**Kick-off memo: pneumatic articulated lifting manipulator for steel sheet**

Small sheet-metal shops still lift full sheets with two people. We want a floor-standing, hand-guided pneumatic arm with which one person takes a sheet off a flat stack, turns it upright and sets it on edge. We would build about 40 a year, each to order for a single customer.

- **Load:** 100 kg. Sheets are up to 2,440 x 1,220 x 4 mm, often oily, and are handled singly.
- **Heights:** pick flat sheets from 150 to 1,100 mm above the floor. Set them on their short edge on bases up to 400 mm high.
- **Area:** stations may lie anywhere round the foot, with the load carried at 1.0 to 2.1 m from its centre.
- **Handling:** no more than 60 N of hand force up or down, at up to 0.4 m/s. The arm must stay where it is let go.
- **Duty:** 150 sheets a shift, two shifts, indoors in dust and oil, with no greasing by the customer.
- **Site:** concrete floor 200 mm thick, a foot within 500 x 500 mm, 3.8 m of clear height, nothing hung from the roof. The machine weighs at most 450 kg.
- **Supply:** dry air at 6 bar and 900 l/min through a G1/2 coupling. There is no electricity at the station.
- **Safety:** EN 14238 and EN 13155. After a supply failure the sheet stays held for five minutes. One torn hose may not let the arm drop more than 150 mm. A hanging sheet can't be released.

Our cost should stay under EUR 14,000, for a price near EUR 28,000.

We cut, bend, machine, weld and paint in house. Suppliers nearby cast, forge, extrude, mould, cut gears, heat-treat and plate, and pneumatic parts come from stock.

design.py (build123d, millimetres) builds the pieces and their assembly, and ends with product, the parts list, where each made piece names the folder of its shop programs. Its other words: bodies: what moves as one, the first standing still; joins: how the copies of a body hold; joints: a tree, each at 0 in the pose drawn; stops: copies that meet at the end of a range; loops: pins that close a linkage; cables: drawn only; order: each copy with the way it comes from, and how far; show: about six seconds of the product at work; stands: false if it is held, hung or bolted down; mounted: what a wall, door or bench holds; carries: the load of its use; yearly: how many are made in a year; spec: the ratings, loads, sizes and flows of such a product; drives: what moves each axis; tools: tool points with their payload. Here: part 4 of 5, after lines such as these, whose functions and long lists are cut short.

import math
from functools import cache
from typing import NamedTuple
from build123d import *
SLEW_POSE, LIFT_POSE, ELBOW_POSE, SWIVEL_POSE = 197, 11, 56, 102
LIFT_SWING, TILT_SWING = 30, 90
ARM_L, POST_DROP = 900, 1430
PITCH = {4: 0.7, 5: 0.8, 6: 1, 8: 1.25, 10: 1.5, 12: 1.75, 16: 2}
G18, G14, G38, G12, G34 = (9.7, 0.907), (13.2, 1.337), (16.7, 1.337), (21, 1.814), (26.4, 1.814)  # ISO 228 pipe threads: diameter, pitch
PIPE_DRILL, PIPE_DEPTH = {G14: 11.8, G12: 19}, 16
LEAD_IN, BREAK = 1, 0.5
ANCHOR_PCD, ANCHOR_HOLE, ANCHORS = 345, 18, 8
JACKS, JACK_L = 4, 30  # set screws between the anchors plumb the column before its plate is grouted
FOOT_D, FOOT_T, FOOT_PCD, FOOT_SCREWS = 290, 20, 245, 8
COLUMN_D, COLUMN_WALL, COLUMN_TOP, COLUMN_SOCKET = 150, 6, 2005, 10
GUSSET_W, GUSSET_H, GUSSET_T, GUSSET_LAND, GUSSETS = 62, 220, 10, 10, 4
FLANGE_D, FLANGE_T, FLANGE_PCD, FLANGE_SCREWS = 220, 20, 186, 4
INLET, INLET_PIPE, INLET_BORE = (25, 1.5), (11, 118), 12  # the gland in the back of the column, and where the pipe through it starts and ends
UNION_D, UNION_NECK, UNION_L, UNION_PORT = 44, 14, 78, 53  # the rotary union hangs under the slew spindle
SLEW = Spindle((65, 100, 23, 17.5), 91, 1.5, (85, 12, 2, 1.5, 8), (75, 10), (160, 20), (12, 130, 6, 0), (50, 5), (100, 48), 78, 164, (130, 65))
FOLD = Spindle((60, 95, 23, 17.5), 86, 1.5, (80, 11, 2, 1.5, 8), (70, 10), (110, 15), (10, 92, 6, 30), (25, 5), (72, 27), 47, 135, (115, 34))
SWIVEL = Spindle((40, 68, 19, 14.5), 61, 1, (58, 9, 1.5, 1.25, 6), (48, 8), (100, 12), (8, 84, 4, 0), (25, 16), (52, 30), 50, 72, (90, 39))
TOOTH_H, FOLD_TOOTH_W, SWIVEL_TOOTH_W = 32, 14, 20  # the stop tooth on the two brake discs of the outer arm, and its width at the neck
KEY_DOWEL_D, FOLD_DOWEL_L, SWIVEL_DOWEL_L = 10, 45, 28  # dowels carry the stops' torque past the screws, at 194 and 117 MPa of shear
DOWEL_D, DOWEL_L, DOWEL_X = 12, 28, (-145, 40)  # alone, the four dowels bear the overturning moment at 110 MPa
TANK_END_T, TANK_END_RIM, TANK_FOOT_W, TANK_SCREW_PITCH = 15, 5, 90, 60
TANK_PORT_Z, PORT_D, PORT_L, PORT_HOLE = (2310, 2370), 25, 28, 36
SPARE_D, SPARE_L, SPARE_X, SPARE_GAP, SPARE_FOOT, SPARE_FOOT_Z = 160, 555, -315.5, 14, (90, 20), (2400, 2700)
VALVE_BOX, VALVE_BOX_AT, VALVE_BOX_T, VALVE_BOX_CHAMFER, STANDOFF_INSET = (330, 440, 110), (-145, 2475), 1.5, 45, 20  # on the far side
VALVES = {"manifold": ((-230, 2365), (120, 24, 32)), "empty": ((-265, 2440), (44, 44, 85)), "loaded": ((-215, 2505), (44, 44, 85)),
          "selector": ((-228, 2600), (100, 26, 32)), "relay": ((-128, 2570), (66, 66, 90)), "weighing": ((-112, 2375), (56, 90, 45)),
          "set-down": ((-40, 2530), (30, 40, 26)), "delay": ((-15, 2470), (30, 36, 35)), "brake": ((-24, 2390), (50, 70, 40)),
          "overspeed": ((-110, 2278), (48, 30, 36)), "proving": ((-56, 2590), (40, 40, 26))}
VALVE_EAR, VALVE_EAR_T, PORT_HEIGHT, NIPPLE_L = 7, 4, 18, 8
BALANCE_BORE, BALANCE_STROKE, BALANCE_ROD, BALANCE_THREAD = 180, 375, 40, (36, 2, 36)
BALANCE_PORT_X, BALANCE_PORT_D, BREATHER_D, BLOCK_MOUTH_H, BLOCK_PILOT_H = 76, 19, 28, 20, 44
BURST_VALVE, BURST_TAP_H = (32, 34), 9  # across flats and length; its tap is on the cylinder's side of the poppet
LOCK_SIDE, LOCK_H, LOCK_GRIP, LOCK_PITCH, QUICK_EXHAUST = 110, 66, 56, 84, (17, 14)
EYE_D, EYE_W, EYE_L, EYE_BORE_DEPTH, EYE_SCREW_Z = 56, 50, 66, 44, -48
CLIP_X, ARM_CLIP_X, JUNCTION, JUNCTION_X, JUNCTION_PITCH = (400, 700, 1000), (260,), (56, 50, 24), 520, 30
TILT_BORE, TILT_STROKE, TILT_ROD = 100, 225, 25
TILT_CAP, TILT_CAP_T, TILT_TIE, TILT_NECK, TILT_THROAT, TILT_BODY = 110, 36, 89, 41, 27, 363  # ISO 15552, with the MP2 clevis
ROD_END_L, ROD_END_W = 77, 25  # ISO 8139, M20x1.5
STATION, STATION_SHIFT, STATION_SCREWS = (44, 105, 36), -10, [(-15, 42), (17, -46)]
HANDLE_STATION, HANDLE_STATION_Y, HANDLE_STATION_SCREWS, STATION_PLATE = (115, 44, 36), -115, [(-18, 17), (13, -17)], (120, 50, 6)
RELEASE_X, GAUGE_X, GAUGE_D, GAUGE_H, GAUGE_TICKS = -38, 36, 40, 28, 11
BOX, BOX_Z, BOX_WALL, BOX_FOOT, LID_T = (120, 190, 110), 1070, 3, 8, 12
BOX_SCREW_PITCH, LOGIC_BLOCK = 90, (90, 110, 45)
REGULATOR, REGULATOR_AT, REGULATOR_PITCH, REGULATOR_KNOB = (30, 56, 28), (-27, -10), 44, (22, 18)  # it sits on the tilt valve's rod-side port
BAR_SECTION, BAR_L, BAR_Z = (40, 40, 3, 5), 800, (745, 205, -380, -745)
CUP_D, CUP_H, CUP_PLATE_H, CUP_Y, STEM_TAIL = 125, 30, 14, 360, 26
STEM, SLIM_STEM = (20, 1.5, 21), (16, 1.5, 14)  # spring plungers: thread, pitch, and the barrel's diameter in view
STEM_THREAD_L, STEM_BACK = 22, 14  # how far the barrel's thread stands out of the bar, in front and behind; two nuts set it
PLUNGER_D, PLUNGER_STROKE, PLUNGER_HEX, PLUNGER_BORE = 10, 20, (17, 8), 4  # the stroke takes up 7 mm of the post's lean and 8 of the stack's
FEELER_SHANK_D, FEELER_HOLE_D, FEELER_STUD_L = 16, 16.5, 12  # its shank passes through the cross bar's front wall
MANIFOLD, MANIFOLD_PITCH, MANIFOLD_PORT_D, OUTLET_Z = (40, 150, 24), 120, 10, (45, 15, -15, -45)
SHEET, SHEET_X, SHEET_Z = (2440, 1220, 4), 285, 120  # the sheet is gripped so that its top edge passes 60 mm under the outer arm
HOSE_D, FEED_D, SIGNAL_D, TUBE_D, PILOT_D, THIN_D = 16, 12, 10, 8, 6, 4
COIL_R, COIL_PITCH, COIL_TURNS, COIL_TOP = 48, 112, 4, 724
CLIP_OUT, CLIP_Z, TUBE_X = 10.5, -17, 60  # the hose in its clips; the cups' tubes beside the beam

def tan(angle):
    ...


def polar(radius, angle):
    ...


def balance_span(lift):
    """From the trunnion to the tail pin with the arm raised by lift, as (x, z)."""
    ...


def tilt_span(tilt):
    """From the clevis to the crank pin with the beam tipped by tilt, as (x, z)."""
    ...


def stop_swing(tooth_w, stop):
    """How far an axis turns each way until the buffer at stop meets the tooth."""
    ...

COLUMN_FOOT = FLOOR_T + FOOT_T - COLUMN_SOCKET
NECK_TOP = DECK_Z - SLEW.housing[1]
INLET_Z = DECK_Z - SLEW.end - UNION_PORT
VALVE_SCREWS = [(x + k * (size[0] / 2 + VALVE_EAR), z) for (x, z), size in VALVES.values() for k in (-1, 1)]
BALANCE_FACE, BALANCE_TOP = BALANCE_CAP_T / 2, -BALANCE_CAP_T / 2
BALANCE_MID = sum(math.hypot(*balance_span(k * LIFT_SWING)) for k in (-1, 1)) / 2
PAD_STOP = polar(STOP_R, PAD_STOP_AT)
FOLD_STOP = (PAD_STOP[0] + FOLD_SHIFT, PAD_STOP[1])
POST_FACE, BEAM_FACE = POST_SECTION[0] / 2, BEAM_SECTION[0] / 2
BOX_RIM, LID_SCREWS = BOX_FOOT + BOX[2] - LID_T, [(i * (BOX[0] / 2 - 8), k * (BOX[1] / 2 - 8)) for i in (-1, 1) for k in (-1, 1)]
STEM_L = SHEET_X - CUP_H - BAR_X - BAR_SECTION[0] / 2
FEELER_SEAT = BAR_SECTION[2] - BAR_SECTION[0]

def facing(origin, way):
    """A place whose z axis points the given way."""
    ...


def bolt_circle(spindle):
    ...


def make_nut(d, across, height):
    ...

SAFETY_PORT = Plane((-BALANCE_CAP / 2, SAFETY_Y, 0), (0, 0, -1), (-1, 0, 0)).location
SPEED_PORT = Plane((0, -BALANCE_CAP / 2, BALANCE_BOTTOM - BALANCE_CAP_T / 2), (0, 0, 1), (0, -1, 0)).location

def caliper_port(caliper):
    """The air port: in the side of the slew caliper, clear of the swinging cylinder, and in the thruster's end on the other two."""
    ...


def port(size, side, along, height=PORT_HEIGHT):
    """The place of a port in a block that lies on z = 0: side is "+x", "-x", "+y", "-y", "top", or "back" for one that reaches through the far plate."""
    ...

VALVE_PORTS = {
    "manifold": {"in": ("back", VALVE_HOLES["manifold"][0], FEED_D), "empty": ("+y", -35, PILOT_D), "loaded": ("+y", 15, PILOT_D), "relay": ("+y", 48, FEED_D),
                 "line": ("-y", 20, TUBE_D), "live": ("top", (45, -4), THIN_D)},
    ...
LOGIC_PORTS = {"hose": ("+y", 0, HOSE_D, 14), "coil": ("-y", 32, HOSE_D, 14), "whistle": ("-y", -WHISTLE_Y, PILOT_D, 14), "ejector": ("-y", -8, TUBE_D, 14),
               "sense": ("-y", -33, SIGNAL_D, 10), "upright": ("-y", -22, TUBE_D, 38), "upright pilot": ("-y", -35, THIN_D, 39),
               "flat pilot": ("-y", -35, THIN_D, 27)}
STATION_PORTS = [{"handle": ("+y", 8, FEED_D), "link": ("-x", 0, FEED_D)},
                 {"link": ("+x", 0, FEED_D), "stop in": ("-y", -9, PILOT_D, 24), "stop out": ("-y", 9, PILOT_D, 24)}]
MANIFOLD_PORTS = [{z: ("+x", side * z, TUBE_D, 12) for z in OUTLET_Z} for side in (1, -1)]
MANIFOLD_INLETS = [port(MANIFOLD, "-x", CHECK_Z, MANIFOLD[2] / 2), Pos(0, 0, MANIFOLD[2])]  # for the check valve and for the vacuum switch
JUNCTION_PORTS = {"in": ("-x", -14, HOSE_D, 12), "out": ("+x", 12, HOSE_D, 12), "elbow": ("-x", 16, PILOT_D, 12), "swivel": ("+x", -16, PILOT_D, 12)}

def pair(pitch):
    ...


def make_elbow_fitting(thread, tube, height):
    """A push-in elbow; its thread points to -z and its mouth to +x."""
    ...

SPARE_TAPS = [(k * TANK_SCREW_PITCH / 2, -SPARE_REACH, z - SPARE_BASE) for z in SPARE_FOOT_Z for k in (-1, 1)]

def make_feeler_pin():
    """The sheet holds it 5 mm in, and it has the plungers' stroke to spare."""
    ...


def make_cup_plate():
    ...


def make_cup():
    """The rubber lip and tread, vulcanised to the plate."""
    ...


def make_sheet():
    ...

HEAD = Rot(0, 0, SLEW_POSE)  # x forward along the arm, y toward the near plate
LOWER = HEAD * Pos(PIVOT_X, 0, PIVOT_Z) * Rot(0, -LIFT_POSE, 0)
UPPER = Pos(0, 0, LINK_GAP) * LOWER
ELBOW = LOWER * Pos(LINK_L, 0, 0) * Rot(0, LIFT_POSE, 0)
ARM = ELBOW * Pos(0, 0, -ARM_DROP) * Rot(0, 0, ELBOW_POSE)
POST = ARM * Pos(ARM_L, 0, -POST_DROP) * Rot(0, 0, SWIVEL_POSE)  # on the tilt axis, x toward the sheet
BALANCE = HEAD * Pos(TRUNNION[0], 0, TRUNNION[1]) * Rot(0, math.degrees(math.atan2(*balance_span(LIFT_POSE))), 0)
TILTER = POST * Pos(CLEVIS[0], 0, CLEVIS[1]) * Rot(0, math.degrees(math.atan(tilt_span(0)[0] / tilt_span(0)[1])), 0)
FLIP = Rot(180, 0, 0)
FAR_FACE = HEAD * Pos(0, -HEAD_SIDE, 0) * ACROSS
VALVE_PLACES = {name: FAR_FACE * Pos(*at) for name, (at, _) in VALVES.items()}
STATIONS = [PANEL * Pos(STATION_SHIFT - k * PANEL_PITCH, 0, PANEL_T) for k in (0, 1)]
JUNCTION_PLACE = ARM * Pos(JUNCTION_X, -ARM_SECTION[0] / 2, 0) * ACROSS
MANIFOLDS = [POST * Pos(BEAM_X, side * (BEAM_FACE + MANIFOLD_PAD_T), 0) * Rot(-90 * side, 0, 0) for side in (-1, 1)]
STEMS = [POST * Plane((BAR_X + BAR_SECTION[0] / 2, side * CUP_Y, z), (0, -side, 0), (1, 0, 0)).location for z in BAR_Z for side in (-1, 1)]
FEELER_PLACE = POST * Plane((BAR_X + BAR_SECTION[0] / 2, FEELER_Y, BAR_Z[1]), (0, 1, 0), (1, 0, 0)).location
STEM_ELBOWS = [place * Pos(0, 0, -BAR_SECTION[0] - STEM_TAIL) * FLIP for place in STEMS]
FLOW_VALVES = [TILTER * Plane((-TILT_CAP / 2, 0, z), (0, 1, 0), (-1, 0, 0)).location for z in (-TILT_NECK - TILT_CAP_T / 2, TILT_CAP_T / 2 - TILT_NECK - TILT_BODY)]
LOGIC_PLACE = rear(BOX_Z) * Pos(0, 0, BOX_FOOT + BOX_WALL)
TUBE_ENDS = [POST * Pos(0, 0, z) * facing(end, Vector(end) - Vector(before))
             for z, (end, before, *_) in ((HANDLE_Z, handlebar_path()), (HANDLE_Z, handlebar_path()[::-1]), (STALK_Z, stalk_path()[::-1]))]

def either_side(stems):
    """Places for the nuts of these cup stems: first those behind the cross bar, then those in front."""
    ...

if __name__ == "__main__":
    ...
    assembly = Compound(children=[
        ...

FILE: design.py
        FEELER_PLACE * make_feeler_pin(),  # Feeler pin-1
        FEELER_PLACE * Pos(0, 0, -BAR_SECTION[0]) * FLIP * make_nut(10, 16, 5),  # Feeler nut-1
        *[p * make_nut(20, 30, 10) for p in either_side(STEMS[:6])],  # Stem nut
        *[p * make_nut(16, 24, 8) for p in either_side(STEMS[6:])],  # Slim nut
        *[p * make_elbow_fitting(G18, TUBE_D, 14) for p in STEM_ELBOWS],  # Stem elbow
        *[p * Pos(0, 0, STEM_L) * make_cup_plate() for p in STEMS],  # Cup plate
        *[p * Pos(0, 0, STEM_L) * make_cup() for p in STEMS],  # Vacuum cup
        POST * Plane((SHEET_X, 0, SHEET_Z), (0, 0, 1), (1, 0, 0)).location * make_sheet(),  # Sheet-1
    ])


# ================================================================ the product
YELLOW, ZINC, BLACK, BRIGHT, ALUMINIUM = "#ffc20e paint", "zinc steel", "blackened steel", "steel", "aluminium"
S235, S355, DC01, C45, CRMO, STAINLESS = "mild steel S235", "structural steel S355", "steel DC01", "steel C45", "alloy steel 42CrMo4", "stainless steel 304"
UP, DOWN = (0, 0, 1), (0, 0, -1)


def way(place, vector=UP):
    return [round(v, 6) for v in (place * Pos(*vector)).position - place.position]


def spot(place, x=0, y=0, z=0):
    return [round(v, 3) for v in (place * Pos(x, y, z)).position]


def one(*names):
    return [f"{name}-1" for name in names]


def each(name, last, first=1, step=1):
    return [f"{name}-{k}" for k in range(first, last + 1, step)]


def thread(size, start, end, male=False):
    d, pitch = size[:2] if isinstance(size, tuple) else (size, PITCH[size])
    return {"male": male, "d": d, "pitch": pitch, "from": list(start), "to": list(end)}


def made(material, finish, *names, **more):
    return {name: {"folder": name.lower().replace(" ", "_"), "material": material, "finish": finish, **more} for name in names}


def standard(size, finish, *names):
    return {name: {"bought": size, "finish": finish} for name in names}


def unit(name, finish, material, grams, *threads, **more):
    return {"bought": name, "finish": finish, "material": material, "grams": grams, **({"threads": list(threads)} if threads else {}), **more}


def spindle_set(joint, spindle, number, size, grams, *ports):
    """Spindle, bearings, seal, washer and nut of one upright axis."""
    (d, outside, width, _), (_, nut_t, pitch, _, _) = spindle.bearing, spindle.nut
    bearing = f"tapered roller bearing {number}, {d} x {outside} x {width}"
    return {f"{joint} bearing cup": unit(bearing, BRIGHT, "bearing steel 100Cr6", round(0.3 * grams)),
            f"{joint} bearing cone": unit(bearing, BRIGHT, "bearing steel 100Cr6", round(0.7 * grams)),
            f"{joint} seal": unit(f"radial shaft seal {spindle.seal[0]} x {outside} x {spindle.seal[1]}", "black rubber", "rubber NBR", outside // 3),
            f"{joint} lock washer": unit(f"tab washer MB{size}", BRIGHT, DC01, d // 2),
            f"{joint} locknut": unit(f"bearing locknut KM{size}, M{d}x{pitch}", BLACK, C45, round(grams / 3), thread((d, pitch), (0, 0, 0), (0, 0, nut_t))),
            **made(CRMO, YELLOW, f"{joint} spindle", threads=[thread((d, pitch), (0, 0, spindle.last - BREAK), (0, 0, spindle.end), True), *ports])}


def fitting(name, size, grams=40):
    return unit(name, "nickel", "brass C360", grams, thread(size, (0, 0, 0), (0, 0, -0.6 * size[0]), True))


def spring_plunger(size, barrel, rod, grams):
    """Barrel and rod of one bought unit."""
    name, back = f"spring plunger M{size[0]}x{size[1]}, G1/4, non-rotating, {PLUNGER_STROKE} mm of stroke, inner spring of 4 to 9 N", -BAR_SECTION[0] - STEM_TAIL
    return {barrel: unit(name, "nickel", "brass C360", grams, thread(size, (0, 0, STEM_THREAD_L), (0, 0, -BAR_SECTION[0] - STEM_BACK), True)),
            rod: unit(name, "stainless steel", "stainless steel 303", 105, thread(G14, (0, 0, STEM_L), (0, 0, STEM_L + 9), True),
                      thread(G18, (0, 0, back), (0, 0, back + 8)))}


def valve(name, grams, *threads):
    return unit(name, ALUMINIUM, "aluminium 6061-T6", grams, *threads)


def bush(size, grams):
    return unit(f"bronze bush DIN 1850, {size}", "bronze", "sintered bronze", grams)


def lined_bush(size, grams):
    return unit(f"self-lubricating bush ISO 3547, PTFE-lined bronze, {size}", "bronze", "phosphor bronze", grams)


def tie_rods(start, end, male=False):
    return [thread(10, (i * TILT_TIE / 2, k * TILT_TIE / 2, start), (i * TILT_TIE / 2, k * TILT_TIE / 2, end), male) for i in (-1, 1) for k in (-1, 1)]


def cap_threads(top):
    return [thread(G12, (-TILT_CAP / 2, 0, top - TILT_CAP_T / 2), (16 - TILT_CAP / 2, 0, top - TILT_CAP_T / 2)), *tie_rods(top, top - TILT_CAP_T)]


BALANCE_UNIT = f"low-friction air cylinder {BALANCE_BORE} x {BALANCE_STROKE}, 10 bar, cushioned, with front trunnion"
TILT_UNIT = f"air cylinder ISO 15552 {TILT_BORE} x {TILT_STROKE}, 10 bar, cushioned, with rear clevis"
LINK_UNIT, BOX_UNIT = "sealed spherical roller bearing BS2-2206-2RS, 30 x 62 x 25, static rating 60 kN", "ABS enclosure 190 x 120 x 110"
CUP_UNIT = f"treaded suction cup for oily sheet, {CUP_D} mm, 400 N of shear when oiled, on an aluminium plate, G1/4"
TRIMMER_UNIT, STOP_UNIT = "vacuum filter with setting knob", "emergency stop valve 3/2 with latching mushroom button"
FEELER_UNIT = "plunger-operated 3/2 feeler valve, 3 N, 30 mm of overtravel, with M10 stud"
UNION_UNIT = "rotary union G1/2 with a G3/8 side port, one passage, 10 bar"
CALIPER_UNIT = "wedge-type disc brake caliper, {} kN from a {} mm spring thruster, opened by air, with adjustable pads and drag"
PIPE_L = INLET_PIPE[1] - INLET_PIPE[0]
PIECES = {
    **made(S235, YELLOW, "Floor plate", "Foot flange", "Gusset", "Top flange", "Neck flange", "Filter plate", "Caliper block", "Deck", "Far plate", "Near plate",
           "Receiver shell", "Stop block", "Handlebar", "Control stalk", "Button panel", "Station plate", "Beam cap", "End stop", "Manifold pad",
           "Cross bar", "Foot bar", "Bar cap"),
    **made(S355, YELLOW, "Column", threads=[thread(INLET, (0, COLUMN_D / 2, INLET_Z - COLUMN_FOOT), (0, COLUMN_D / 2 - COLUMN_WALL, INLET_Z - COLUMN_FOOT))]),
    **made(S355, YELLOW, "Neck", "Lower tube", "Upper tube", "Lower head boss", "Upper head boss", "Lower elbow boss", "Upper elbow boss",
           "Tail plate", "Cheek", "Elbow sole", "Elbow housing", "Arm tube", "Arm gusset", "Swivel housing", "Swivel disc", "Post", "Post flange", "Fork plate",
           "Clevis lug", "Clevis hub", "Beam", "Pivot lug", "Pivot hub", "Crank plate", "Trunnion ear", "Brake seat", "Arm stop", "Slider"),
    **made(S235, YELLOW, "Receiver top", "Receiver bottom", threads=[thread(G14, (0, 0, 0), (0, 0, TANK_END_T))]),
    **made(S235, YELLOW, "Port socket", threads=[thread(G14, (0, 0, 0), (0, 0, PORT_L))]),
    **made(S235, YELLOW, "Elbow cap", "Swivel cap", "Buffer cap"), **made(S355, YELLOW, "Buffer jacket"),
    **made(DC01, YELLOW, "Front cover", "Hood", "Valve cover"),
    **made(STAINLESS, "stainless steel", "Slew disc"),
    **made(S355, ZINC, "Elbow disc"),
    **made(S235, ZINC, "Spacer", "Head sleeve", "Elbow sleeve", "Thrust ring", "Pin cap", "Crank ring", "Eye ring"),
    **made(C45, ZINC, "Pin collar", "Ear pin"),
    **made(C45, ZINC, "Rod eye", threads=[thread(BALANCE_THREAD, (0, 0, -EYE_L), (0, 0, EYE_BORE_DEPTH - 4 - EYE_L))]),
    **made(CRMO, BRIGHT, "Head pin", "Elbow pin", "Tail pin", "Tilt pin", "Clevis pin", "Crank pin"),
    **spindle_set("Slew", SLEW, "32013", 13, 650, thread(G12, (0, 0, -SLEW.spigot[1]), (0, 0, PIPE_DEPTH - SLEW.spigot[1])),
                  thread(G12, (0, 0, SLEW.end), (0, 0, SLEW.end - PIPE_DEPTH))),
    **spindle_set("Elbow", FOLD, "32012", 12, 600), **spindle_set("Swivel", SWIVEL, "32008", 8, 270),
    **standard("ISO4762 M16x40", BLACK, "Foot screw", "Neck screw", "Deck screw"), **standard("ISO4762 M12x55", BLACK, "Slew spindle screw"),
    **standard("ISO4762 M10x90", BLACK, "Slew caliper screw"), **standard("ISO4762 M10x70", BLACK, "Lock screw"),
    **standard("ISO4762 M10x45", BLACK, "Elbow spindle screw"), **standard("ISO4762 M10x30", BLACK, "Spacer screw"),
    **standard("ISO4762 M10x16", ZINC, "Washer screw"), **standard("ISO4762 M8x45", BLACK, "Arm caliper screw"),
    **standard("ISO4762 M8x40", BLACK, "Swivel spindle screw"), **standard("ISO4762 M8x20", BLACK, "Receiver screw"),
    **standard("ISO4762 M6x65", ZINC, "Filter screw"), **standard("ISO4762 M5x65", ZINC, "Logic screw"), **standard("ISO4762 M5x40", ZINC, "Ejector screw"),
    **standard("ISO4762 M5x35", ZINC, "Stop valve screw"), **standard("ISO4762 M5x30", ZINC, "Junction screw", "Manifold screw"),
    **standard("ISO4762 M5x12", ZINC, "Valve screw"),
    **standard("ISO4762 M4x40", ZINC, "Station screw", "Regulator screw"), **standard("ISO4762 M4x16", ZINC, "Lid screw"),
    **standard("ISO10642 M10x20", YELLOW, "Ear screw"), **standard("ISO10642 M10x25", ZINC, "Pin screw"), **standard("ISO10642 M6x20", BLACK, "Disc screw"),
    **standard("ISO10642 M8x16", ZINC, "End screw"), **standard("ISO10642 M6x16", ZINC, "Buffer screw"), **standard("ISO10642 M4x30", ZINC, "Cap screw"),
    **standard("ISO7380 M6x12", BLACK, "Cover screw"), **standard("ISO7380 M5x10", ZINC, "Clip screw", "Supply screw"), **standard("ISO4017 M12x35", ZINC, "Stop bolt"),
    **standard("ISO4026 M16x30", ZINC, "Jacking screw"), **standard("ISO4026 M10x20", BLACK, "Clamp screw"),
    **standard("ISO4032 M16", ZINC, "Anchor nut"), **standard("ISO7089 M16", ZINC, "Anchor washer"), **standard("ISO4035 M12", ZINC, "Stop nut"),
    **standard("ISO4035 M20x1.5", ZINC, "Rod nut", "Stem nut"), **standard("ISO4035 M16x1.5", ZINC, "Slim nut"),
    **standard("ISO4035 M10", ZINC, "Clamp nut", "Feeler nut"), **standard("ISO4026 M8x10", BLACK, "Eye screw"),
    "Manifold O-ring": {"bought": "ORING 14x2.5", "finish": "black rubber", "material": "rubber NBR"},
    # The 125 mm of each anchor that are bonded in the concrete are left out
    "Anchor": unit("resin anchor stud M16", ZINC, "bolt steel 23MnB4", 80, thread(16, (0, 0, 0), (0, 0, 50), True)),
    "Dowel": unit(f"hardened dowel pin ISO 8734, {DOWEL_D} x {DOWEL_L}", BRIGHT, "bearing steel 100Cr6", 25),
    "Elbow dowel": unit(f"hardened dowel pin ISO 8734, {KEY_DOWEL_D} x {FOLD_DOWEL_L}", BRIGHT, "bearing steel 100Cr6", 28),
    "Swivel dowel": unit(f"hardened dowel pin ISO 8734, {KEY_DOWEL_D} x {SWIVEL_DOWEL_L}", BRIGHT, "bearing steel 100Cr6", 17),
    "Pin washer": unit("large washer ISO 7093 M10", ZINC, DC01, 12),
    "Weld nut": unit("weld nut DIN 929 M10", YELLOW, "cold-heading steel C10C", 10, thread(10, (0, 0, 0), (0, 0, 8))),
    "Standoff": unit("hexagon standoff M6, male and female", ZINC, "free-cutting steel 11SMnPb30", 70, thread(6, (0, 0, 0), (0, 0, -8), True),
                     thread(6, (0, 0, VALVE_BOX[2] - VALVE_BOX_T), (0, 0, VALVE_BOX[2] - VALVE_BOX_T - 14))),
    "Hose clip": unit("rubber-lined P-clip for 16 mm hose", ZINC, DC01, 12),
    "Supply clip": unit("rubber-lined P-clip for 12 mm hose", ZINC, DC01, 10),
    "Second receiver": unit("air receiver of 10 litres, 10 bar, 160 x 555, with two feet and a drain plug", YELLOW, S235, 7500,
                            thread(G14, (0, 0, SPARE_L), (0, 0, SPARE_L - PIPE_DEPTH)), *[thread(8, (x, y, z), (x, y + 14, z)) for x, y, z in SPARE_TAPS]),
    "Receiver elbow": fitting("push-in elbow G1/4, 8 mm", G14, 30),
    "Link bearing outer": unit(LINK_UNIT, BRIGHT, "bearing steel 100Cr6", 260), "Link bearing inner": unit(LINK_UNIT, BRIGHT, "bearing steel 100Cr6", 80),
    "Pivot bush": bush("25 x 32 x 20, flanged", 50), "Clevis bush": bush("20 x 26 x 20, flanged", 35),
    "Trunnion bush": lined_bush("25 x 28 x 11.5, flanged", 18), "Eye bush": lined_bush("25 x 28 x 50", 50),
    "Stop buffer": unit("polyurethane buffer sleeve, 50 x 30 x 42, 95 Shore A", "black rubber", "rubber PU", 65),
    "Balance cylinder": valve(BALANCE_UNIT, 15500, thread(G34, (BALANCE_PORT_X, 0, BALANCE_FACE), (BALANCE_PORT_X, 0, BALANCE_FACE - PIPE_DEPTH - 2)),
                              thread(G14, spot(SAFETY_PORT), spot(SAFETY_PORT, z=-PIPE_DEPTH)), thread(G18, spot(SPEED_PORT), spot(SPEED_PORT, z=-8)),
                              *[thread(10, (i * LOCK_PITCH / 2, k * LOCK_PITCH / 2, BALANCE_FACE), (i * LOCK_PITCH / 2, k * LOCK_PITCH / 2, BALANCE_FACE - 22))
                                for i in (-1, 1) for k in (-1, 1)]),
    "Balance piston": unit(BALANCE_UNIT, "chrome", C45, 7500, thread(BALANCE_THREAD, (0, 0, -EYE_L), (0, 0, BALANCE_THREAD[2] - EYE_L), True)),
    "Safety valve": unit("swivel angle safety valve G1/4, 7 bar, with silencer", "#e9e6df plastic", "POM", 60, thread(G14, (0, 0, 0), (0, 0, -0.6 * G14[0]), True)),
    "Rod lock": valve("rod lock for a 40 mm rod, 12 kN each way, rated for emergency stops, closed by spring and opened by air, with quick exhaust", 3000),
    "Tilt cylinder": valve(TILT_UNIT, 2200, *tie_rods(-TILT_NECK - 8, -TILT_NECK - TILT_CAP_T, True),
                           *tie_rods(8 - TILT_NECK - TILT_BODY, TILT_CAP_T - TILT_NECK - TILT_BODY, True)),
    "Tilt rear cap": unit(TILT_UNIT, "#2b2b38 paint", "aluminium A380", 1600, *cap_threads(-TILT_NECK)),
    "Tilt front cap": unit(TILT_UNIT, "#2b2b38 paint", "aluminium A380", 1000, *cap_threads(TILT_CAP_T - TILT_NECK - TILT_BODY)),
    "Tilt piston": unit(TILT_UNIT, "chrome", C45, 2200, thread((20, 1.5), (0, 0, ROD_END_L - 28), (0, 0, ROD_END_L + 14), True)),
    "Rod end": unit("rod end ISO 8139, M20x1.5, 20 bore", ZINC, C45, 400, thread((20, 1.5), (0, 0, ROD_END_L), (0, 0, ROD_END_L - 33))),
    "Slew caliper": valve(CALIPER_UNIT.format(4.5, 63), 1900), "Arm caliper": valve(CALIPER_UNIT.format(2.5, 40), 700),
    "Filter regulator": valve("service unit G1/2: venting shut-off valve, filter-regulator and mist separator, 10 bar", 1100),
    "Hose gland": unit("cable gland M25x1.5 with its sealing grommet, 13 to 18 mm", "nickel", "brass C360", 55, thread(INLET, (0, 0, 0), (0, 0, -9), True)),
    "Rotary union": fitting(UNION_UNIT, G12, 130),
    "Union body": valve(UNION_UNIT, 260, thread(G38, (0, -UNION_D / 2, UNION_PORT), (0, -INLET_PIPE[0], UNION_PORT))),
    "Inlet pipe": unit("long pipe nipple G3/8", "nickel", "brass C360", 95, thread(G38, (0, 0, 0), (0, 0, 12), True), thread(G38, (0, 0, PIPE_L), (0, 0, PIPE_L - 12), True)),
    "Inlet elbow": unit("push-in elbow, G3/8 female, 12 mm", "nickel", "brass C360", 60, thread(G38, (0, 0, -10), (0, 0, 0))),
    "Spindle tee": fitting("push-in tee G1/2, 12 mm with a 6 mm branch", G12, 90),
    "Hose grommet": unit("open grommet for a 36 mm hole in 2 mm sheet", "black rubber", "rubber CR", 7),
    "Tube plug": unit("ribbed end plug for 25 x 2 tube", "#ffc20e plastic", "LDPE", 4),
    "Air coupler": unit("quick coupler G1/2 for 12 mm tube", "nickel", "brass C360", 110),
    "Non-return valve": fitting("push-in non-return valve G1/4, 12 mm", G14), "Receiver fitting": fitting("push-in fitting G1/4, 12 mm", G14),
    "Drain valve": fitting("drain valve G1/4", G14, 18), "Blocking valve": fitting("air-piloted banjo blocking valve G3/4, 16 mm", G34, 300),
    "Burst valve": unit("hose-burst valve G3/4, shuts at 1500 l/min, resets through a 1 mm bleed, with gauge tap", "nickel", "brass C360", 190,
                        thread(G34, (0, 0, 0), (0, 0, -0.6 * G34[0]), True), thread(G34, (0, 0, BURST_VALVE[1]), (0, 0, BURST_VALVE[1] - PIPE_DEPTH - 2))),
    "Flow valve": fitting("banjo pilot-operated check valve G1/2, 8 mm, with a needle for each way", G12, 170),
    "Stem elbow": fitting("push-in elbow G1/8, 8 mm", G18, 20), "Speed elbow": fitting("push-in elbow G1/8, 6 mm", G18, 15),
    "Air manifold": valve("air manifold with safety valve, and an air-piloted shut-off valve ahead of three of its four outlets", 230),
    "Empty regulator": valve("precision regulator G1/4, 0.1 to 8 bar", 300), "Loaded regulator": valve("precision regulator G1/4, 0.1 to 8 bar", 300),
    "Selector valve": valve("air-piloted 3/2 selector valve G1/8", 120),
    "Balance regulator": valve("air-piloted precision regulator G1/2, 0.1 to 7 bar, 4000 l/min, with silencer", 700),
    "Weighing valve": valve("load-weighing block G1/2: interlocked raise and lower valves with needles, main shut-off, memory chamber and reset valve", 600),
    "Set-down valve": valve("pressure switch valve 3/2 with its own supply port, pilot 1 to 4 bar, open below its setting", 80),
    "Delay valve": valve("on-delay valve 3/2, 0.5 to 5 s, with quick exhaust", 110),
    "Brake valve": valve("air-piloted 3/2 brake valve with OR element and multi-tube connector", 380),
    "Overspeed valve": valve("latching diaphragm trip valve 3/2, pilot plus or minus 25 mbar, with quick exhaust", 140),
    "Proving valve": valve("differential pressure valve 3/2, open while its two pilots are within 0.3 bar", 110),
    "Hose junction": valve("multi-tube connector with two branch ports", 160),
    "Logic box": unit(BOX_UNIT, "#f1ece2 plastic", "ABS", 330, *[thread(4, (x, y, BOX_RIM), (x, y, BOX_RIM - 14)) for x, y in LID_SCREWS]),
    "Logic lid": unit(BOX_UNIT, "#f1ece2 plastic", "ABS", 110),
    "Logic valves": valve("air logic block: 5/3 tilt valve, latching grip valve, two-hand release unit, pulsing alarm valve, AND and OR elements", 750,
                          *[thread(4, spot(Pos(*REGULATOR_AT, LOGIC_BLOCK[2]), x, y), spot(Pos(*REGULATOR_AT, LOGIC_BLOCK[2]), x, y, -14))
                            for x, y in pair(REGULATOR_PITCH)]),
    "Tilt regulator": valve("sandwich pressure regulator with reverse flow, 0.5 to 7 bar", 140),
    "Ejector": valve("vacuum ejector with check valve and air-saving valve, off at -80 and on at -70 kPa, 90 l/min, 3 to 6 bar, with silencer", 330),
    "Whistle": unit("air alarm whistle, 90 dB, 10 l/min, with M6 stud", "brass", "brass C360", 80, thread(6, (0, 0, 0), (0, 0, -7), True)),
    "Vacuum valve": valve(TRIMMER_UNIT, 130), "Vacuum knob": unit(TRIMMER_UNIT, "#2f7fe0 plastic", "acetal (POM)", 15),
    "Vacuum check valve": fitting("push-in vacuum non-return valve G1/4, 8 mm", G14, 30),
    "Vacuum switch": valve("vacuum switch valve G1/4, -60 kPa, with piloted blow-off and a 0.3 mm gauge port", 170,
                           thread(G14, (0, 0, 0), (0, 0, -0.6 * G14[0]), True)),
    "Vacuum gauge": unit("vacuum gauge 40 mm, G1/8, 0 to -100 kPa, with red and green zones", "#f4f2ec plastic", "ABS", 55,
                         thread(G18, (0, 0, 0), (0, 0, -0.6 * G18[0]), True)),
    "Stop valve": valve(STOP_UNIT, 160), "Stop button": unit(STOP_UNIT, "#c0281e plastic", "PA6", 20),
    "Grip station": unit("push-button station, three 3/2 valves, 22 mm, with multi-tube connectors", "#f4f2ec plastic", "PA6", 260),
    "Tilt station": unit("push-button station, three 3/2 valves, 22 mm, one shrouded, with connector", "#f4f2ec plastic", "PA6", 250),
    "Handle station": unit("control station, shrouded push-button and selector valve 3/2, 22 mm, with gauge port and connectors", "#ffc20e plastic", "PA6", 250,
                           thread(G18, (GAUGE_X, 0, HANDLE_STATION[2]), (GAUGE_X, 0, HANDLE_STATION[2] - 8))),
    **{name: valve("vacuum manifold, four outlets with fixed 2 mm restrictors, G1/4 port", 330, thread(G14, spot(inlet), spot(inlet, z=-MANIFOLD[2] / 2)))
       for name, inlet in zip(("Near manifold", "Far manifold"), MANIFOLD_INLETS)},
    **spring_plunger(STEM, "Cup stem", "Cup plunger", 210), **spring_plunger(SLIM_STEM, "Slim stem", "Slim plunger", 95),
    "Feeler valve": valve(FEELER_UNIT, 100, thread(10, (0, 0, FEELER_SEAT), (0, 0, FEELER_SEAT - FEELER_STUD_L), True)),
    "Feeler pin": unit(FEELER_UNIT, "black plastic", "acetal (POM)", 6),
    "Cup plate": valve(CUP_UNIT, 115, thread(G14, (0, 0, 0), (0, 0, CUP_PLATE_H))), "Vacuum cup": unit(CUP_UNIT, "black rubber", "rubber NBR", 125),
    "Sheet": unit("steel sheet 2440 x 1220 x 4", "#9a9ca6 paint", S235, 93500, prop=True),
}

VALVE_NAMES = one("Air manifold", "Empty regulator", "Loaded regulator", "Selector valve", "Balance regulator", "Weighing valve", "Set-down valve", "Delay valve",
                  "Brake valve", "Overspeed valve", "Proving valve")
PLUNGER_NAMES = [*each("Cup plunger", 6), *each("Slim plunger", 2)]
BODIES = {
    "column": one("Floor plate"),
    "head": [*one("Slew spindle", "Slew lock washer", "Slew locknut", "Rotary union", "Spindle tee", "Caliper block", "Slew caliper", "Deck", "Far plate",
                  "Near plate", "Front cover", "Hose grommet", "Hood", "Receiver shell", "Receiver top", "Receiver bottom", "Second receiver", "Non-return valve",
                  "Receiver fitting", "Drain valve", "Valve cover"),
             *VALVE_NAMES, *each("Slew bearing cone", 2), *each("Slew spindle screw", 6), *each("Slew caliper screw", 2), *each("Dowel", 4),
             *each("Deck screw", 6), *each("Spacer", 4), *each("Spacer screw", 8), *each("Port socket", 2), *each("Receiver screw", 8), *each("Receiver elbow", 2),
             *each("Valve screw", len(VALVE_SCREWS)), *each("Standoff", 4), *each("Cover screw", 4), *each("Link bearing inner", 4), *each("Head sleeve", 2),
             *each("Thrust ring", 4), *each("Head pin", 2), *each("Pin cap", 4), *each("Pin screw", 4), *each("Trunnion ear", 2), *each("Trunnion bush", 2),
             *each("Ear pin", 2), *each("Ear screw", 4), *each("Pin washer", 2), *each("Washer screw", 2)],
    "lower link": [*one("Lower tube", "Lower head boss", "Lower elbow boss", "Tail pin"), *each("Tail plate", 2), *each("Link bearing outer", 2),
                   *each("Link bearing outer", 6, 5), *each("Pin cap", 6, 5), *each("Pin screw", 6, 5), *each("Hose clip", 3), *each("Clip screw", 3),
                   *each("Eye ring", 2)],
    "upper link": [*one("Upper tube", "Upper head boss", "Upper elbow boss"), *each("Link bearing outer", 4, 3), *each("Link bearing outer", 8, 7)],
    "balance barrel": [*one("Balance cylinder", "Rod lock", "Burst valve", "Blocking valve", "Safety valve", "Speed elbow"), *each("Lock screw", 4)],
    "balance rod": one("Balance piston", "Rod eye", "Eye bush", "Eye screw"),
    "elbow": [*one("Elbow sole", "Elbow spindle", "Elbow disc", "Elbow lock washer", "Elbow locknut"), *each("Cheek", 2), *each("Elbow spindle screw", 6),
              *each("Elbow dowel", 2), *each("Elbow bearing cone", 2), *each("Link bearing inner", 8, 5), *each("Elbow sleeve", 2), *each("Elbow pin", 2),
              *each("Pin collar", 4), *each("Pin screw", 12, 9)],
    "outer arm": [*one("Arm tube", "Elbow housing", "Swivel housing", "Elbow cap", "Swivel cap", "Elbow seal", "Swivel seal", "Hose junction"),
                  *each("Arm gusset", 2), *each("Elbow bearing cup", 2), *each("Swivel bearing cup", 2), *each("Cap screw", 6), *each("Brake seat", 2),
                  *each("Arm caliper", 2), *each("Arm caliper screw", 4), *each("Arm stop", 2), *each("Stop buffer", 2), *each("Junction screw", 2),
                  *each("Buffer jacket", 2), *each("Buffer cap", 2), *each("Buffer screw", 2), "Hose clip-4", "Clip screw-4"],
    "post": [*one("Post", "Post flange", "Swivel spindle", "Swivel lock washer", "Swivel locknut", "Swivel disc", "Tilt pin", "Clevis hub", "Stop block",
                  "Stop bolt", "Stop nut", "Handlebar", "Control stalk", "Button panel", "Station plate", "Grip station", "Tilt station", "Handle station",
                  "Vacuum gauge", "Logic box", "Logic lid", "Logic valves", "Whistle", "Ejector", "Vacuum valve", "Vacuum knob", "Stop valve", "Stop button"),
             *each("Swivel spindle screw", 4), *each("Swivel bearing cone", 2), *each("Fork plate", 2), *each("Clevis lug", 2), *each("Clevis bush", 2),
             *each("Pin cap", 8, 7), *each("Pin screw", 8, 7), *each("Station screw", 6), *each("Lid screw", 4), *each("Logic screw", 2),
             *each("Ejector screw", 4), *each("Stop valve screw", 2), *each("Tube plug", 3), *each("Swivel dowel", 4), "Tilt regulator-1",
             *each("Regulator screw", 2)],
    "tilt barrel": [*one("Tilt cylinder", "Tilt rear cap", "Tilt front cap", "Clevis pin"), *each("Flow valve", 2), *each("Pin washer", 4, 3),
                    *each("Washer screw", 4, 3)],
    "tilt rod": one("Tilt piston", "Rod end", "Rod nut"),
    "beam": [*one("Beam", "Pivot hub", "Crank pin", "Foot bar", "Near manifold", "Far manifold", "Vacuum check valve", "Vacuum switch", "Sheet"),
             *each("Beam cap", 2), *each("End stop", 2), *each("End screw", 2), *each("Pivot lug", 2), *each("Pivot bush", 2), *each("Crank plate", 2),
             *each("Crank ring", 2), *each("Pin washer", 6, 5), *each("Washer screw", 6, 5), *each("Manifold screw", 4), *each("Manifold pad", 2),
             *each("Manifold O-ring", 2), *each("Slider", 4), *each("Clamp nut", 8), *each("Weld nut", 8), *each("Clamp screw", 8), *each("Cross bar", 3),
             *each("Bar cap", 8), *each("Cup stem", 6), *each("Slim stem", 2), *each("Stem nut", 12), *each("Slim nut", 4),
             *one("Feeler valve", "Feeler pin", "Feeler nut")],
    **{f"cup {k}": [plunger, f"Stem elbow-{k}", f"Cup plate-{k}", f"Vacuum cup-{k}"] for k, plunger in enumerate(PLUNGER_NAMES, 1)},
}


def joined(how, base, others):
    return [[other, base, how] for other in others]


BAR_NAMES, STEM_NAMES = [*each("Cross bar", 3), "Foot bar-1"], [*each("Cup stem", 6), *each("Slim stem", 2)]
BACK_NUTS, FRONT_NUTS = [*each("Stem nut", 6), *each("Slim nut", 2)], [*each("Stem nut", 12, 7), *each("Slim nut", 4, 3)]
BOSS_NAMES = one("Lower head boss", "Upper head boss", "Lower elbow boss", "Upper elbow boss")
# All welds are MIG; those of the receiver, the beam caps and the manifold pads are air-tight all round, and leak-tested.
# Every screw that has no locknut or tab washer goes in with medium threadlocker.
JOINS = [
    *joined("weld", "Column-1", [*one("Foot flange", "Top flange", "Filter plate"), *each("Gusset", 4)]), *joined("weld", "Foot flange-1", each("Gusset", 4)),
    *joined("weld", "Neck-1", one("Neck flange")),
    *joined("weld", "Receiver shell-1", [*one("Receiver top", "Receiver bottom"), *each("Port socket", 2)]),
    *joined("weld", "Lower tube-1", [*BOSS_NAMES[::2], *each("Tail plate", 2)]), *joined("weld", "Lower head boss-1", each("Tail plate", 2)),
    *joined("weld", "Upper tube-1", BOSS_NAMES[1::2]), *joined("weld", "Elbow sole-1", each("Cheek", 2)),
    *joined("weld", "Arm tube-1", [*one("Elbow housing", "Swivel housing"), *each("Brake seat", 2), *each("Arm gusset", 2)]),
    *joined("weld", "Elbow housing-1", each("Arm gusset", 2)), *[[f"Arm stop-{k}", f"Brake seat-{k}", "weld"] for k in (1, 2)],
    *joined("weld", "Post-1", [*one("Post flange", "Stop block", "Handlebar", "Control stalk"), *each("Fork plate", 2), *each("Clevis lug", 2)]),
    *joined("weld", "Clevis hub-1", each("Clevis lug", 2)), *joined("weld", "Control stalk-1", one("Button panel")),
    *joined("weld", "Handlebar-1", one("Station plate")),
    *joined("weld", "Beam-1", [*each("Beam cap", 2), *each("Pivot lug", 2), *each("Crank plate", 2), *each("Manifold pad", 2)]),
    *joined("weld", "Pivot hub-1", each("Pivot lug", 2)),
    *[join for k, bar in enumerate(BAR_NAMES, 1) for join in (*joined("weld", bar, [f"Slider-{k}", *each("Bar cap", 2 * k, 2 * k - 1)]),
                                                              *joined("weld", f"Slider-{k}", each("Weld nut", 2 * k, 2 * k - 1)))],
    *[join for joint, housing in (("Slew", "Neck-1"), ("Elbow", "Elbow housing-1"), ("Swivel", "Swivel housing-1"))
      for join in (*joined("press", housing, [*each(f"{joint} bearing cup", 2), f"{joint} seal-1"]),
                   *joined("press", f"{joint} spindle-1", each(f"{joint} bearing cone", 2)))],
    *[join for k, boss in enumerate(BOSS_NAMES, 1) for join in joined("press", boss, each("Link bearing outer", 2 * k, 2 * k - 1))],
    *joined("press", "Deck-1", each("Dowel", 4)), *[[f"Trunnion bush-{k}", f"Trunnion ear-{k}", "press"] for k in (1, 2)],
    *[[f"Stop buffer-{k}", f"{seat}-{k}", "press"] for k in (1, 2) for seat in ("Arm stop", "Buffer jacket")],
    *joined("press", "Elbow sole-1", each("Elbow dowel", 2)), *joined("press", "Post flange-1", each("Swivel dowel", 4)),
    ["Eye bush-1", "Rod eye-1", "press"], *joined("press", "Pivot hub-1", each("Pivot bush", 2)), *joined("press", "Clevis hub-1", each("Clevis bush", 2)),
    *joined("press", "Handlebar-1", each("Tube plug", 2)), ["Tube plug-3", "Control stalk-1", "press"],
    ["Hose grommet-1", "Front cover-1", "snap"],
    *[[f"Vacuum cup-{k}", f"Cup plate-{k}", "glue"] for k in range(1, len(STEMS) + 1)],  # the cups' maker vulcanises the rubber onto the plate
]

NEAR, FAR, AHEAD, BEHIND = way(HEAD, (0, 1, 0)), way(HEAD, (0, -1, 0)), way(HEAD, (1, 0, 0)), way(HEAD, (-1, 0, 0))
LEFT, RIGHT, FRONT, BACK = way(POST, (0, 1, 0)), way(POST, (0, -1, 0)), way(POST, (1, 0, 0)), way(POST, (-1, 0, 0))
OUT, IN = way(LOWER, (1, 0, 0)), way(LOWER, (-1, 0, 0))
FOLD_SWING, SWIVEL_SWING = stop_swing(FOLD_TOOTH_W, FOLD_STOP), stop_swing(SWIVEL_TOOTH_W, PAD_STOP)
FOLD_RANGE, SWIVEL_RANGE = [k * FOLD_SWING - ELBOW_POSE for k in (-1, 1)], [180 + k * SWIVEL_SWING - SWIVEL_POSE for k in (-1, 1)]

# The three upright axes are pushed by hand with their calipers open, as drawn; a spring closes each caliper to hold its axis
# The lift ends on the balance cylinder's own cushions, and the flat beam on the tilt cylinder's.
JOINTS = [
    {"name": "slew", "type": "hinge", "on": "column", "moves": "head", "at": [0, 0, NECK_TOP], "axis": UP, "holds_by": "hand"},
    {"name": "lift", "type": "hinge", "on": "head", "moves": "lower link", "at": spot(LOWER), "axis": FAR,
     "range": [-LIFT_SWING - LIFT_POSE, LIFT_SWING - LIFT_POSE]},
    {"name": "upper pivot", "type": "hinge", "on": "head", "moves": "upper link", "at": spot(UPPER), "axis": FAR},
    {"name": "elbow pivot", "type": "hinge", "on": "lower link", "moves": "elbow", "at": spot(ELBOW), "axis": FAR},
    {"name": "trunnion", "type": "hinge", "on": "head", "moves": "balance barrel", "at": spot(BALANCE), "axis": FAR},
    {"name": "balance stroke", "type": "slide", "on": "balance barrel", "moves": "balance rod", "at": spot(BALANCE, z=BALANCE_TOP), "axis": way(BALANCE),
     "range": [BALANCE_MID - math.hypot(*balance_span(LIFT_POSE)) + k * BALANCE_STROKE / 2 for k in (-1, 1)]},
    {"name": "fold", "type": "hinge", "on": "elbow", "moves": "outer arm", "at": spot(ARM), "axis": UP, "range": FOLD_RANGE, "holds_by": "hand"},
    {"name": "swivel", "type": "hinge", "on": "outer arm", "moves": "post", "at": spot(ARM, ARM_L), "axis": UP, "range": SWIVEL_RANGE, "holds_by": "hand"},
    {"name": "tilt", "type": "hinge", "on": "post", "moves": "beam", "at": spot(POST), "axis": LEFT, "range": [0, TILT_SWING]},
    {"name": "clevis", "type": "hinge", "on": "post", "moves": "tilt barrel", "at": spot(TILTER), "axis": LEFT},
    {"name": "tilt stroke", "type": "slide", "on": "tilt barrel", "moves": "tilt rod", "at": spot(TILTER, z=-TILT_NECK - TILT_BODY), "axis": way(TILTER),
     "range": [0, math.hypot(*tilt_span(0)) - math.hypot(*tilt_span(TILT_SWING))]},
    # The sheet pushes each plunger in against the spring inside it
    *[{"name": f"plunger {k}", "type": "slide", "on": "beam", "moves": f"cup {k}", "at": spot(place), "axis": BACK, "range": [0, PLUNGER_STROKE], "holds_by": "load"}
      for k, place in enumerate(STEMS, 1)],
]


def put(copies, source=None, travel=80):
    """A step of assembly: the copy or copies come from the given way."""
    return {"put": [copies] if isinstance(copies, str) else copies, **({"from": list(source), "travel": travel} if source else {})}


def put_by(copy, *moves):
    """A step whose copy comes by several straight moves (way, length), listed from its place outward."""
    return {"put": [copy], "path": [[length * v for v in source] for source, length in moves]}


def put_pair(name, first, sides, travel=60):
    """Two copies that come from opposite sides."""
    return [put(f"{name}-{first + k}", side, travel) for k, side in enumerate(sides)]


def capped(first, sides, cap="Pin cap", screw="Pin screw"):
    return [*put_pair(cap, first, sides, 20), *put_pair(screw, first, sides, 35)]


def group(name, *steps):
    return {"group": name, "steps": list(steps)}


def bearing(joint, k, source):
    return put([f"{joint} bearing cup-{k}", f"{joint} bearing cone-{k}"], source, 70)


def link_bearings(k):
    """Two roller bearings, with their sleeve between them, go into boss k."""
    rings = [[f"Link bearing outer-{n}", f"Link bearing inner-{n}"] for n in (2 * k - 1, 2 * k)]
    return [put(rings[0], FAR, 40), put([*each("Head sleeve", 2), *each("Elbow sleeve", 2)][k - 1], NEAR, 230), put(rings[1], NEAR, 40)]


def cross_bar(k):
    ends = (2 * k - 1, 2 * k)
    return group(f"bar {k}", put(BAR_NAMES[k - 1]), put(f"Slider-{k}", BACK), put(each("Weld nut", 2 * k, 2 * k - 1), BACK),
                 *put_pair("Bar cap", 2 * k - 1, (RIGHT, LEFT)),
                 *[step for n in ends for step in (group(f"stem {n}", put([STEM_NAMES[n - 1], PLUNGER_NAMES[n - 1]]), put(FRONT_NUTS[n - 1], BACK)),
                                                    put(f"@stem {n}", FRONT))],
                 put([BACK_NUTS[n - 1] for n in ends], BACK), put(each("Stem elbow", 2 * k, 2 * k - 1), BACK),
                 *[put([f"Cup plate-{n}", f"Vacuum cup-{n}"], FRONT) for n in ends])


def ear(k, outward, inward):
    """Trunnion ear k goes onto the inside of its plate."""
    return [put(f"Ear pin-{k}", outward), group(f"ear {k}", put(f"Trunnion ear-{k}"), put(f"Trunnion bush-{k}", inward)), put(f"@ear {k}", inward),
            put(each("Ear screw", 2 * k, 2 * k - 1), inward), put(f"Pin washer-{k}", inward), put(f"Washer screw-{k}", inward)]


HEAD_SIDES, POST_SIDES = (FAR, NEAR), (RIGHT, LEFT)
ORDER = [
    put("Floor plate-1"), put(each("Jacking screw", JACKS), UP), put(each("Anchor", ANCHORS), UP), put(each("Anchor washer", ANCHORS), UP),
    put(each("Anchor nut", ANCHORS), UP),
    group("column", put("Foot flange-1"), put("Column-1", UP), *[put(f"Gusset-{k + 1}", (*polar(1, 45 + 90 * k), 0), 120) for k in range(GUSSETS)],
          put("Top flange-1", UP), put("Filter plate-1", (0, 1, 0))),
    put("@column", UP), put(each("Foot screw", FOOT_SCREWS), UP), put("Filter regulator-1", (0, 1, 0)), put(each("Filter screw", 2), (0, 1, 0)),
    put("Air coupler-1", UP), put(each("Supply clip", 2), (0, 1, 0)), put(each("Supply screw", 2), (0, 1, 0)),
    group("slew", put("Neck-1"), put("Neck flange-1", DOWN, 120), bearing("Slew", 1, UP), put("Slew seal-1", UP), put("Slew disc-1", UP),
          put(each("Disc screw", 6), UP), put("Slew spindle-1", UP, 260), bearing("Slew", 2, DOWN), put("Slew lock washer-1", DOWN), put("Slew locknut-1", DOWN),
          put(one("Rotary union", "Union body"), DOWN)),
    put("@slew", UP, 180), put(each("Neck screw", FLANGE_SCREWS), UP, 260),
    put("Inlet pipe-1", (0, 1, 0)), put("Hose gland-1", (0, 1, 0)), put("Inlet elbow-1", (0, 1, 0)), put("Spindle tee-1", UP),
    group("deck", put("Deck-1"), put(each("Dowel", 2), FAR), put(each("Dowel", 4, 3), NEAR)),
    put("@deck", UP), put(each("Slew spindle screw", 6), UP),
    put("Caliper block-1", BEHIND), put("Slew caliper-1", BEHIND, 120), put(each("Slew caliper screw", 2), DOWN, 160),
    group("far plate", put("Far plate-1"), *ear(1, FAR, NEAR), put(VALVE_NAMES, FAR), put(each("Valve screw", len(VALVE_SCREWS)), FAR, 120),
          put(each("Standoff", 4), FAR)),
    put("@far plate", FAR), put(each("Deck screw", 3), FAR),
    group("balance cylinder", put(one("Balance cylinder", "Balance piston")), put("Burst valve-1", way(BALANCE), 300),
          put("Blocking valve-1", way(BALANCE), 300), put("Safety valve-1", way(BALANCE, (-1, 0, 0))), put("Speed elbow-1", FAR),
          put("Rod lock-1", way(BALANCE), 420), put(each("Lock screw", 4), way(BALANCE)), group("rod eye", put("Rod eye-1"), put("Eye bush-1", FAR)),
          put("@rod eye", way(BALANCE)), put("Eye screw-1", way(BALANCE, (-1, 0, 0)))),
    group("lower link", put("Lower tube-1"), put("Lower head boss-1", IN), put("Lower elbow boss-1", OUT), *put_pair("Tail plate", 1, HEAD_SIDES, 120),
          *link_bearings(1), *link_bearings(3), put(each("Hose clip", 3), FAR), put(each("Clip screw", 3), FAR),
          put("@balance cylinder", way(BALANCE, DOWN)), put(each("Eye ring", 2), UP), put("Tail pin-1", NEAR, 110), *capped(5, HEAD_SIDES)),
    group("upper link", put("Upper tube-1"), put("Upper head boss-1", IN), put("Upper elbow boss-1", OUT), *link_bearings(2), *link_bearings(4)),
    put(each("Head pin", 2), NEAR, 260), put(each("Pin cap", 3, 1, 2), FAR, 20), put(each("Pin screw", 3, 1, 2), FAR, 35),
    put(each("Thrust ring", 3, 1, 2), NEAR, 260),
    put("@lower link", NEAR, 300), put("@upper link", NEAR, 300), put(each("Thrust ring", 4, 2, 2), NEAR),
    group("receiver", put("Receiver shell-1"), put("Receiver top-1", UP), put("Receiver bottom-1", DOWN), put(each("Port socket", 2), FAR),
          put("Drain valve-1", DOWN)),
    group("near plate", put("Near plate-1"), *ear(2, NEAR, FAR), put("@receiver", NEAR), put("Second receiver-1", NEAR),
          put(each("Receiver screw", 8), FAR), put(each("Receiver elbow", 2), UP),
          put(one("Non-return valve", "Receiver fitting"), FAR)),
    put("@near plate", NEAR, 120), put(each("Deck screw", 6, 4), NEAR),
    group("front cover", put("Front cover-1"), put("Hose grommet-1", AHEAD), put("Spacer-1", BEHIND)),
    put_by("@front cover", (AHEAD, 90), (DOWN, 300), (AHEAD, 100)),
    group("hood", put("Hood-1"), put("Spacer-2", DOWN), put(each("Spacer", 4, 3), AHEAD)),
    put("@hood", UP, 540), put(each("Spacer screw", 4), FAR), put(each("Spacer screw", 8, 5), NEAR),
    put(each("Pin cap", 4, 2, 2), NEAR, 20), put(each("Pin screw", 4, 2, 2), NEAR, 35),
    put("Valve cover-1", FAR, 140), put(each("Cover screw", 4), FAR),
    group("elbow", put("Elbow sole-1"), put(each("Cheek", 2), UP), put(each("Elbow dowel", 2), DOWN), put("Elbow spindle-1", DOWN),
          put("Elbow disc-1", DOWN, 220), put(each("Elbow spindle screw", 6), UP, 250)),
    put("@elbow", AHEAD, 130), put(each("Elbow pin", 2), NEAR, 180), put(each("Pin collar", 3, 1, 2), FAR, 30), put(each("Pin collar", 4, 2, 2), NEAR, 30),
    put(each("Pin screw", 11, 9, 2), FAR, 35), put(each("Pin screw", 12, 10, 2), NEAR, 35),
    group("outer arm", put("Arm tube-1"), put("Elbow housing-1", way(ARM, (-1, 0, 0))), put("Swivel housing-1", way(ARM, (1, 0, 0))),
          *[put_by(gusset, (way(ARM, (1, 0, 0)), 15), (DOWN, 120)) for gusset in each("Arm gusset", 2)],
          *put_pair("Brake seat", 1, (UP, DOWN)), *put_pair("Arm stop", 1, (UP, DOWN)),
          *[step for k, side in enumerate((UP, DOWN), 1)
            for step in (group(f"buffer {k}", put(f"Buffer jacket-{k}"), put(f"Stop buffer-{k}", side)), put(f"@buffer {k}", side))],
          *capped(1, (UP, DOWN), "Buffer cap", "Buffer screw"),
          bearing("Elbow", 1, UP), put("Elbow seal-1", UP), bearing("Swivel", 1, DOWN), put("Swivel seal-1", DOWN),
          put(["Hose junction-1", "Hose clip-4"], way(JUNCTION_PLACE)), put([*each("Junction screw", 2), "Clip screw-4"], way(JUNCTION_PLACE))),
    put("@outer arm", DOWN, 200), bearing("Elbow", 2, DOWN), put("Elbow lock washer-1", DOWN), put("Elbow locknut-1", DOWN), put("Elbow cap-1", DOWN),
    put(each("Cap screw", 3), DOWN), put("Arm caliper-1", way(ARM, (1, 0, 0))), put(each("Arm caliper screw", 2), UP),
    group("post", put("Post-1"), put("Post flange-1", UP), *put_pair("Fork plate", 1, POST_SIDES),
          group("clevis", put("Clevis hub-1"), *put_pair("Clevis lug", 1, POST_SIDES)), put("@clevis", BACK), put("Stop block-1", FRONT),
          put("Handlebar-1", BACK, 100), put_by("Control stalk-1", (RIGHT, 10), (UP, 260), (RIGHT, 250)), put("Button panel-1", RIGHT),
          put("Station plate-1", BACK, 20), *put_pair("Clevis bush", 1, POST_SIDES),
          *[put(f"Tube plug-{k}", way(place), 20) for k, place in enumerate(TUBE_ENDS, 1)],
          put(each("Swivel dowel", 4), UP), put("Swivel disc-1", UP), put("Swivel spindle-1", UP),
          *[put_by(f"Swivel spindle screw-{k}", (DOWN, 50), (way(POST, (x, y, 0)), 150)) for k, (x, y) in enumerate(bolt_circle(SWIVEL), 1)],
          put("Stop nut-1", FRONT), put("Stop bolt-1", FRONT),
          put("Logic box-1", BACK), put("Logic valves-1", BACK, 130), put(each("Logic screw", 2), BACK, 130), put("Tilt regulator-1", BACK),
          put(each("Regulator screw", 2), BACK), put("Logic lid-1", BACK), put(each("Lid screw", 4), BACK),
          put("Whistle-1", BACK), put("Ejector-1", BACK), put(one("Vacuum valve", "Vacuum knob"), BACK), put(each("Ejector screw", 4), BACK, 130),
          put(one("Stop valve", "Stop button"), LEFT), put(each("Stop valve screw", 2), LEFT), put(one("Grip station", "Tilt station"), RIGHT),
          put(each("Station screw", 4), RIGHT), put("Handle station-1", BACK), put(each("Station screw", 6, 5), BACK), put("Vacuum gauge-1", BACK)),
    put("@post", DOWN, 160), bearing("Swivel", 2, UP), put("Swivel lock washer-1", UP), put("Swivel locknut-1", UP), put("Swivel cap-1", UP),
    put(each("Cap screw", 6, 4), UP),
    put("Arm caliper-2", way(ARM, (-1, 0, 0))), put(each("Arm caliper screw", 4, 3), DOWN),
    *[cross_bar(k) for k in range(1, 5)],
    group("beam", put("Beam-1"), *put_pair("Beam cap", 1, (UP, DOWN)), group("pivot", put("Pivot hub-1"), *put_pair("Pivot lug", 1, POST_SIDES)),
          put("@pivot", BACK),
          *put_pair("Crank plate", 1, POST_SIDES), *put_pair("Manifold pad", 1, POST_SIDES), *put_pair("Pivot bush", 1, POST_SIDES),
          *put_pair("Manifold O-ring", 1, POST_SIDES), put("Near manifold-1", RIGHT), put("Far manifold-1", LEFT),
          put(each("Manifold screw", 2), RIGHT), put(each("Manifold screw", 4, 3), LEFT), put("Vacuum check valve-1", BACK), put("Vacuum switch-1", LEFT),
          put("@bar 2", UP, 650), put("@bar 1", UP, 100), put("@bar 3", DOWN, 480), put("@bar 4", DOWN, 100), put(each("Clamp screw", 8), BACK),
          put(each("Clamp nut", 8), BACK), *capped(1, (UP, DOWN), "End stop", "End screw"), put(one("Feeler valve", "Feeler pin"), FRONT),
          put("Feeler nut-1", BACK)),
    put("@beam", FRONT, 250), put("Tilt pin-1", RIGHT, 100), *capped(7, POST_SIDES),
    group("tilt cylinder", put(one("Tilt cylinder", "Tilt rear cap", "Tilt front cap", "Tilt piston")), put("Rod nut-1", way(TILTER, DOWN)),
          put("Rod end-1", way(TILTER, DOWN)), put(each("Flow valve", 2), way(FLOW_VALVES[0]))),
    put("@tilt cylinder", BACK, 150), put("Clevis pin-1", RIGHT, 110), *capped(3, POST_SIDES, "Pin washer", "Washer screw"),
    put(each("Crank ring", 2), DOWN), put("Crank pin-1", LEFT, 90), *capped(5, POST_SIDES, "Pin washer", "Washer screw"),
    put("Sheet-1", FRONT),
]

# ---------------------------------------------------------------- hoses
BLUE, PALE, AMBER, DARK = "#3f8fe8 plastic", "#e9e6df plastic", "#ffc20e plastic", "#26262b plastic"
FLOOR = Location()


def mouth(body, place, size, ports, name):
    """The open end of a push-in fitting on a valve."""
    side, along, _, *height = ports[name]
    return body, place * port(size, side, along, *height) * Pos(0, 0, NIPPLE_L)


def valve_mouth(valve_name, name):
    return mouth("head", VALVE_PLACES[valve_name], VALVES[valve_name][1], VALVE_PORTS[valve_name], name)


def logic_mouth(name):
    return mouth("post", LOGIC_PLACE, LOGIC_BLOCK, LOGIC_PORTS, name)


def junction_mouth(name):
    return mouth("outer arm", JUNCTION_PLACE, JUNCTION, JUNCTION_PORTS, name)


def elbow_mouth(body, place, tube, height):
    return body, place * facing((2 * tube + 4, 0, height), (1, 0, 0))


def caliper_mouth(body, place, caliper):
    return body, place * caliper_port(caliper) * Pos(0, 0, NIPPLE_L)


def through(body, place, *points):
    """Points of a hose, each (x, y, z, heading), in a link's own frame."""
    return [[body, spot(place, *point[:3]), way(place, Vector(point[3]).normalized())] for point in points]


def laid(body, place, d, *corners):
    """A hose that runs straight from corner to corner, and round each at four diameters; the first and last only give its heading."""
    corners, points = [Vector(corner) for corner in corners], []
    corners = corners[:1] + [b for a, b in zip(corners, corners[1:]) if (b - a).length > d]
    for k, (a, b, c) in enumerate(zip(corners, corners[1:], corners[2:])):
        turn = (b - a).get_angle(c - b)
        cut = min(4 * d * tan(turn / 2), (b - a).length * (0.49 if k else 0.98), (c - b).length * (0.49 if k < len(corners) - 3 else 0.98))
        if turn > 1:
            u, v = (b - a).normalized(), (c - b).normalized()
            points += [(*(b - u * cut), u), (*(b + (v - u).normalized() * cut * tan(turn / 4)), u + v), (*(b + v * cut), v)]
    return through(body, place, *points)


def hose(d, finish, start, end, *points):
    return {"d": d, "finish": finish, "through": [[start[0], spot(start[1]), way(start[1])], *points, [end[0], spot(end[1]), way(end[1], DOWN)]]}


def lead(fitting_mouth, place, length):
    """The straight run out of a fitting, as two corners in a link's frame."""
    return [(place.inverse() * fitting_mouth[1] * Pos(0, 0, z)).position for z in (0, length)]


def tube(d, finish, start, end, place, leads, *corners):
    """A tube between two fittings of one body; leads are its straight runs out of the one and into the other."""
    return hose(d, finish, start, end, *laid(start[0], place, d, *lead(start, place, leads[0]), *corners, *lead(end, place, leads[1])[::-1]))


def out_of(start, place, d, length, *corners):
    """The first part of a tube that goes on to another body."""
    return laid(start[0], place, d, *lead(start, place, length), *corners)


def coil():
    """The spiral hose round the post, from the near side by the back."""
    slope = -COIL_PITCH / (2 * math.pi * COIL_R)
    return [(*polar(COIL_R, -90 - a), COIL_TOP - COIL_PITCH * a / 360, (*polar(1, 180 - a), slope)) for a in range(45, 360 * COIL_TURNS - 44, 45)]


def cup_tube(k):
    """From a manifold, back along the beam and behind a cross bar to its cup; two tubes lie side by side, the inner bars' outside."""
    z, side, outer = BAR_Z[k // 2], (-1, 1)[k % 2], k // 2 in (1, 2)
    start, end = mouth("beam", MANIFOLDS[k % 2], MANIFOLD, MANIFOLD_PORTS[k % 2], OUTLET_Z[k // 2]), elbow_mouth(f"cup {k + 1}", STEM_ELBOWS[k], TUBE_D, 14)
    up, out, lane = math.copysign(1, z), 34 + 12 * outer, BEAM_FACE + 19 + 12 * outer
    (_, turn), (mouth_at, last) = lead(start, POST, out), lead(end, POST, CUP_Y - 20 - lane)
    along = [(TUBE_X, last.Y, up * (195 + 20 * outer)), (TUBE_X, last.Y, z - up * 120)] if abs(z) > 250 else []
    return tube(TUBE_D, BLUE, start, end, POST, (out, (last - mouth_at).length), (turn.X, side * lane, up * (110 - 25 * outer)), *along,
                (last.X, last.Y, z - up * 65))


def beam_line(d, start, end, length, *corners):
    """A tube that runs down the post and crosses the tilt joint beside its pin."""
    y = math.copysign(POST_FACE + 30, corners[-1][1])
    return hose(d, BLUE, start, end, *out_of(start, POST, d, length, *corners, (42, y, 190), (0, y, 110), (0, y, 50)), *through("post", POST, (0, y, 35, DOWN)))


def tilt_tube(start, d, k, height, x, reach):
    """Out of the logic box, down the far side of the tilt cylinder and round into the valve in its cap side (k = 0) or rod side (k = 1)."""
    end, out = elbow_mouth("tilt barrel", FLOW_VALVES[k], d, height), lead(start, POST, 0)[0]
    mouth_at, last = lead(end, TILTER, reach - 2 * d - 4)
    return hose(d, DARK, start, end, *through("post", POST, (out.X, out.Y, BOX_Z - BOX[1] / 2 - 10, DOWN), (x - 84, last.Y, 780, (-1, 0, -4))),
                *laid("tilt barrel", TILTER, d, (x, last.Y, 60), (x, last.Y, last.Z), last, mouth_at))


def arch(start, end, height):
    """A signal tube between the tops of two valves; it crosses the others at this height above the far plate."""
    return in_box(THIN_D, start, end, [height - VALVES[name][1][2] - NIPPLE_L for name, _ in (start, end)])


def in_box(d, start, end, leads=None, *corners):
    """A tube between two valves on the far plate; a corner is (x, z, height above the plate)."""
    ends = valve_mouth(*start), valve_mouth(*end)
    return tube(d, BLUE, *ends, FAR_FACE, leads, *corners) if leads else hose(d, BLUE, *ends)


def station_mouth(k, name):
    return mouth("post", STATIONS[k], STATION, STATION_PORTS[k], name)
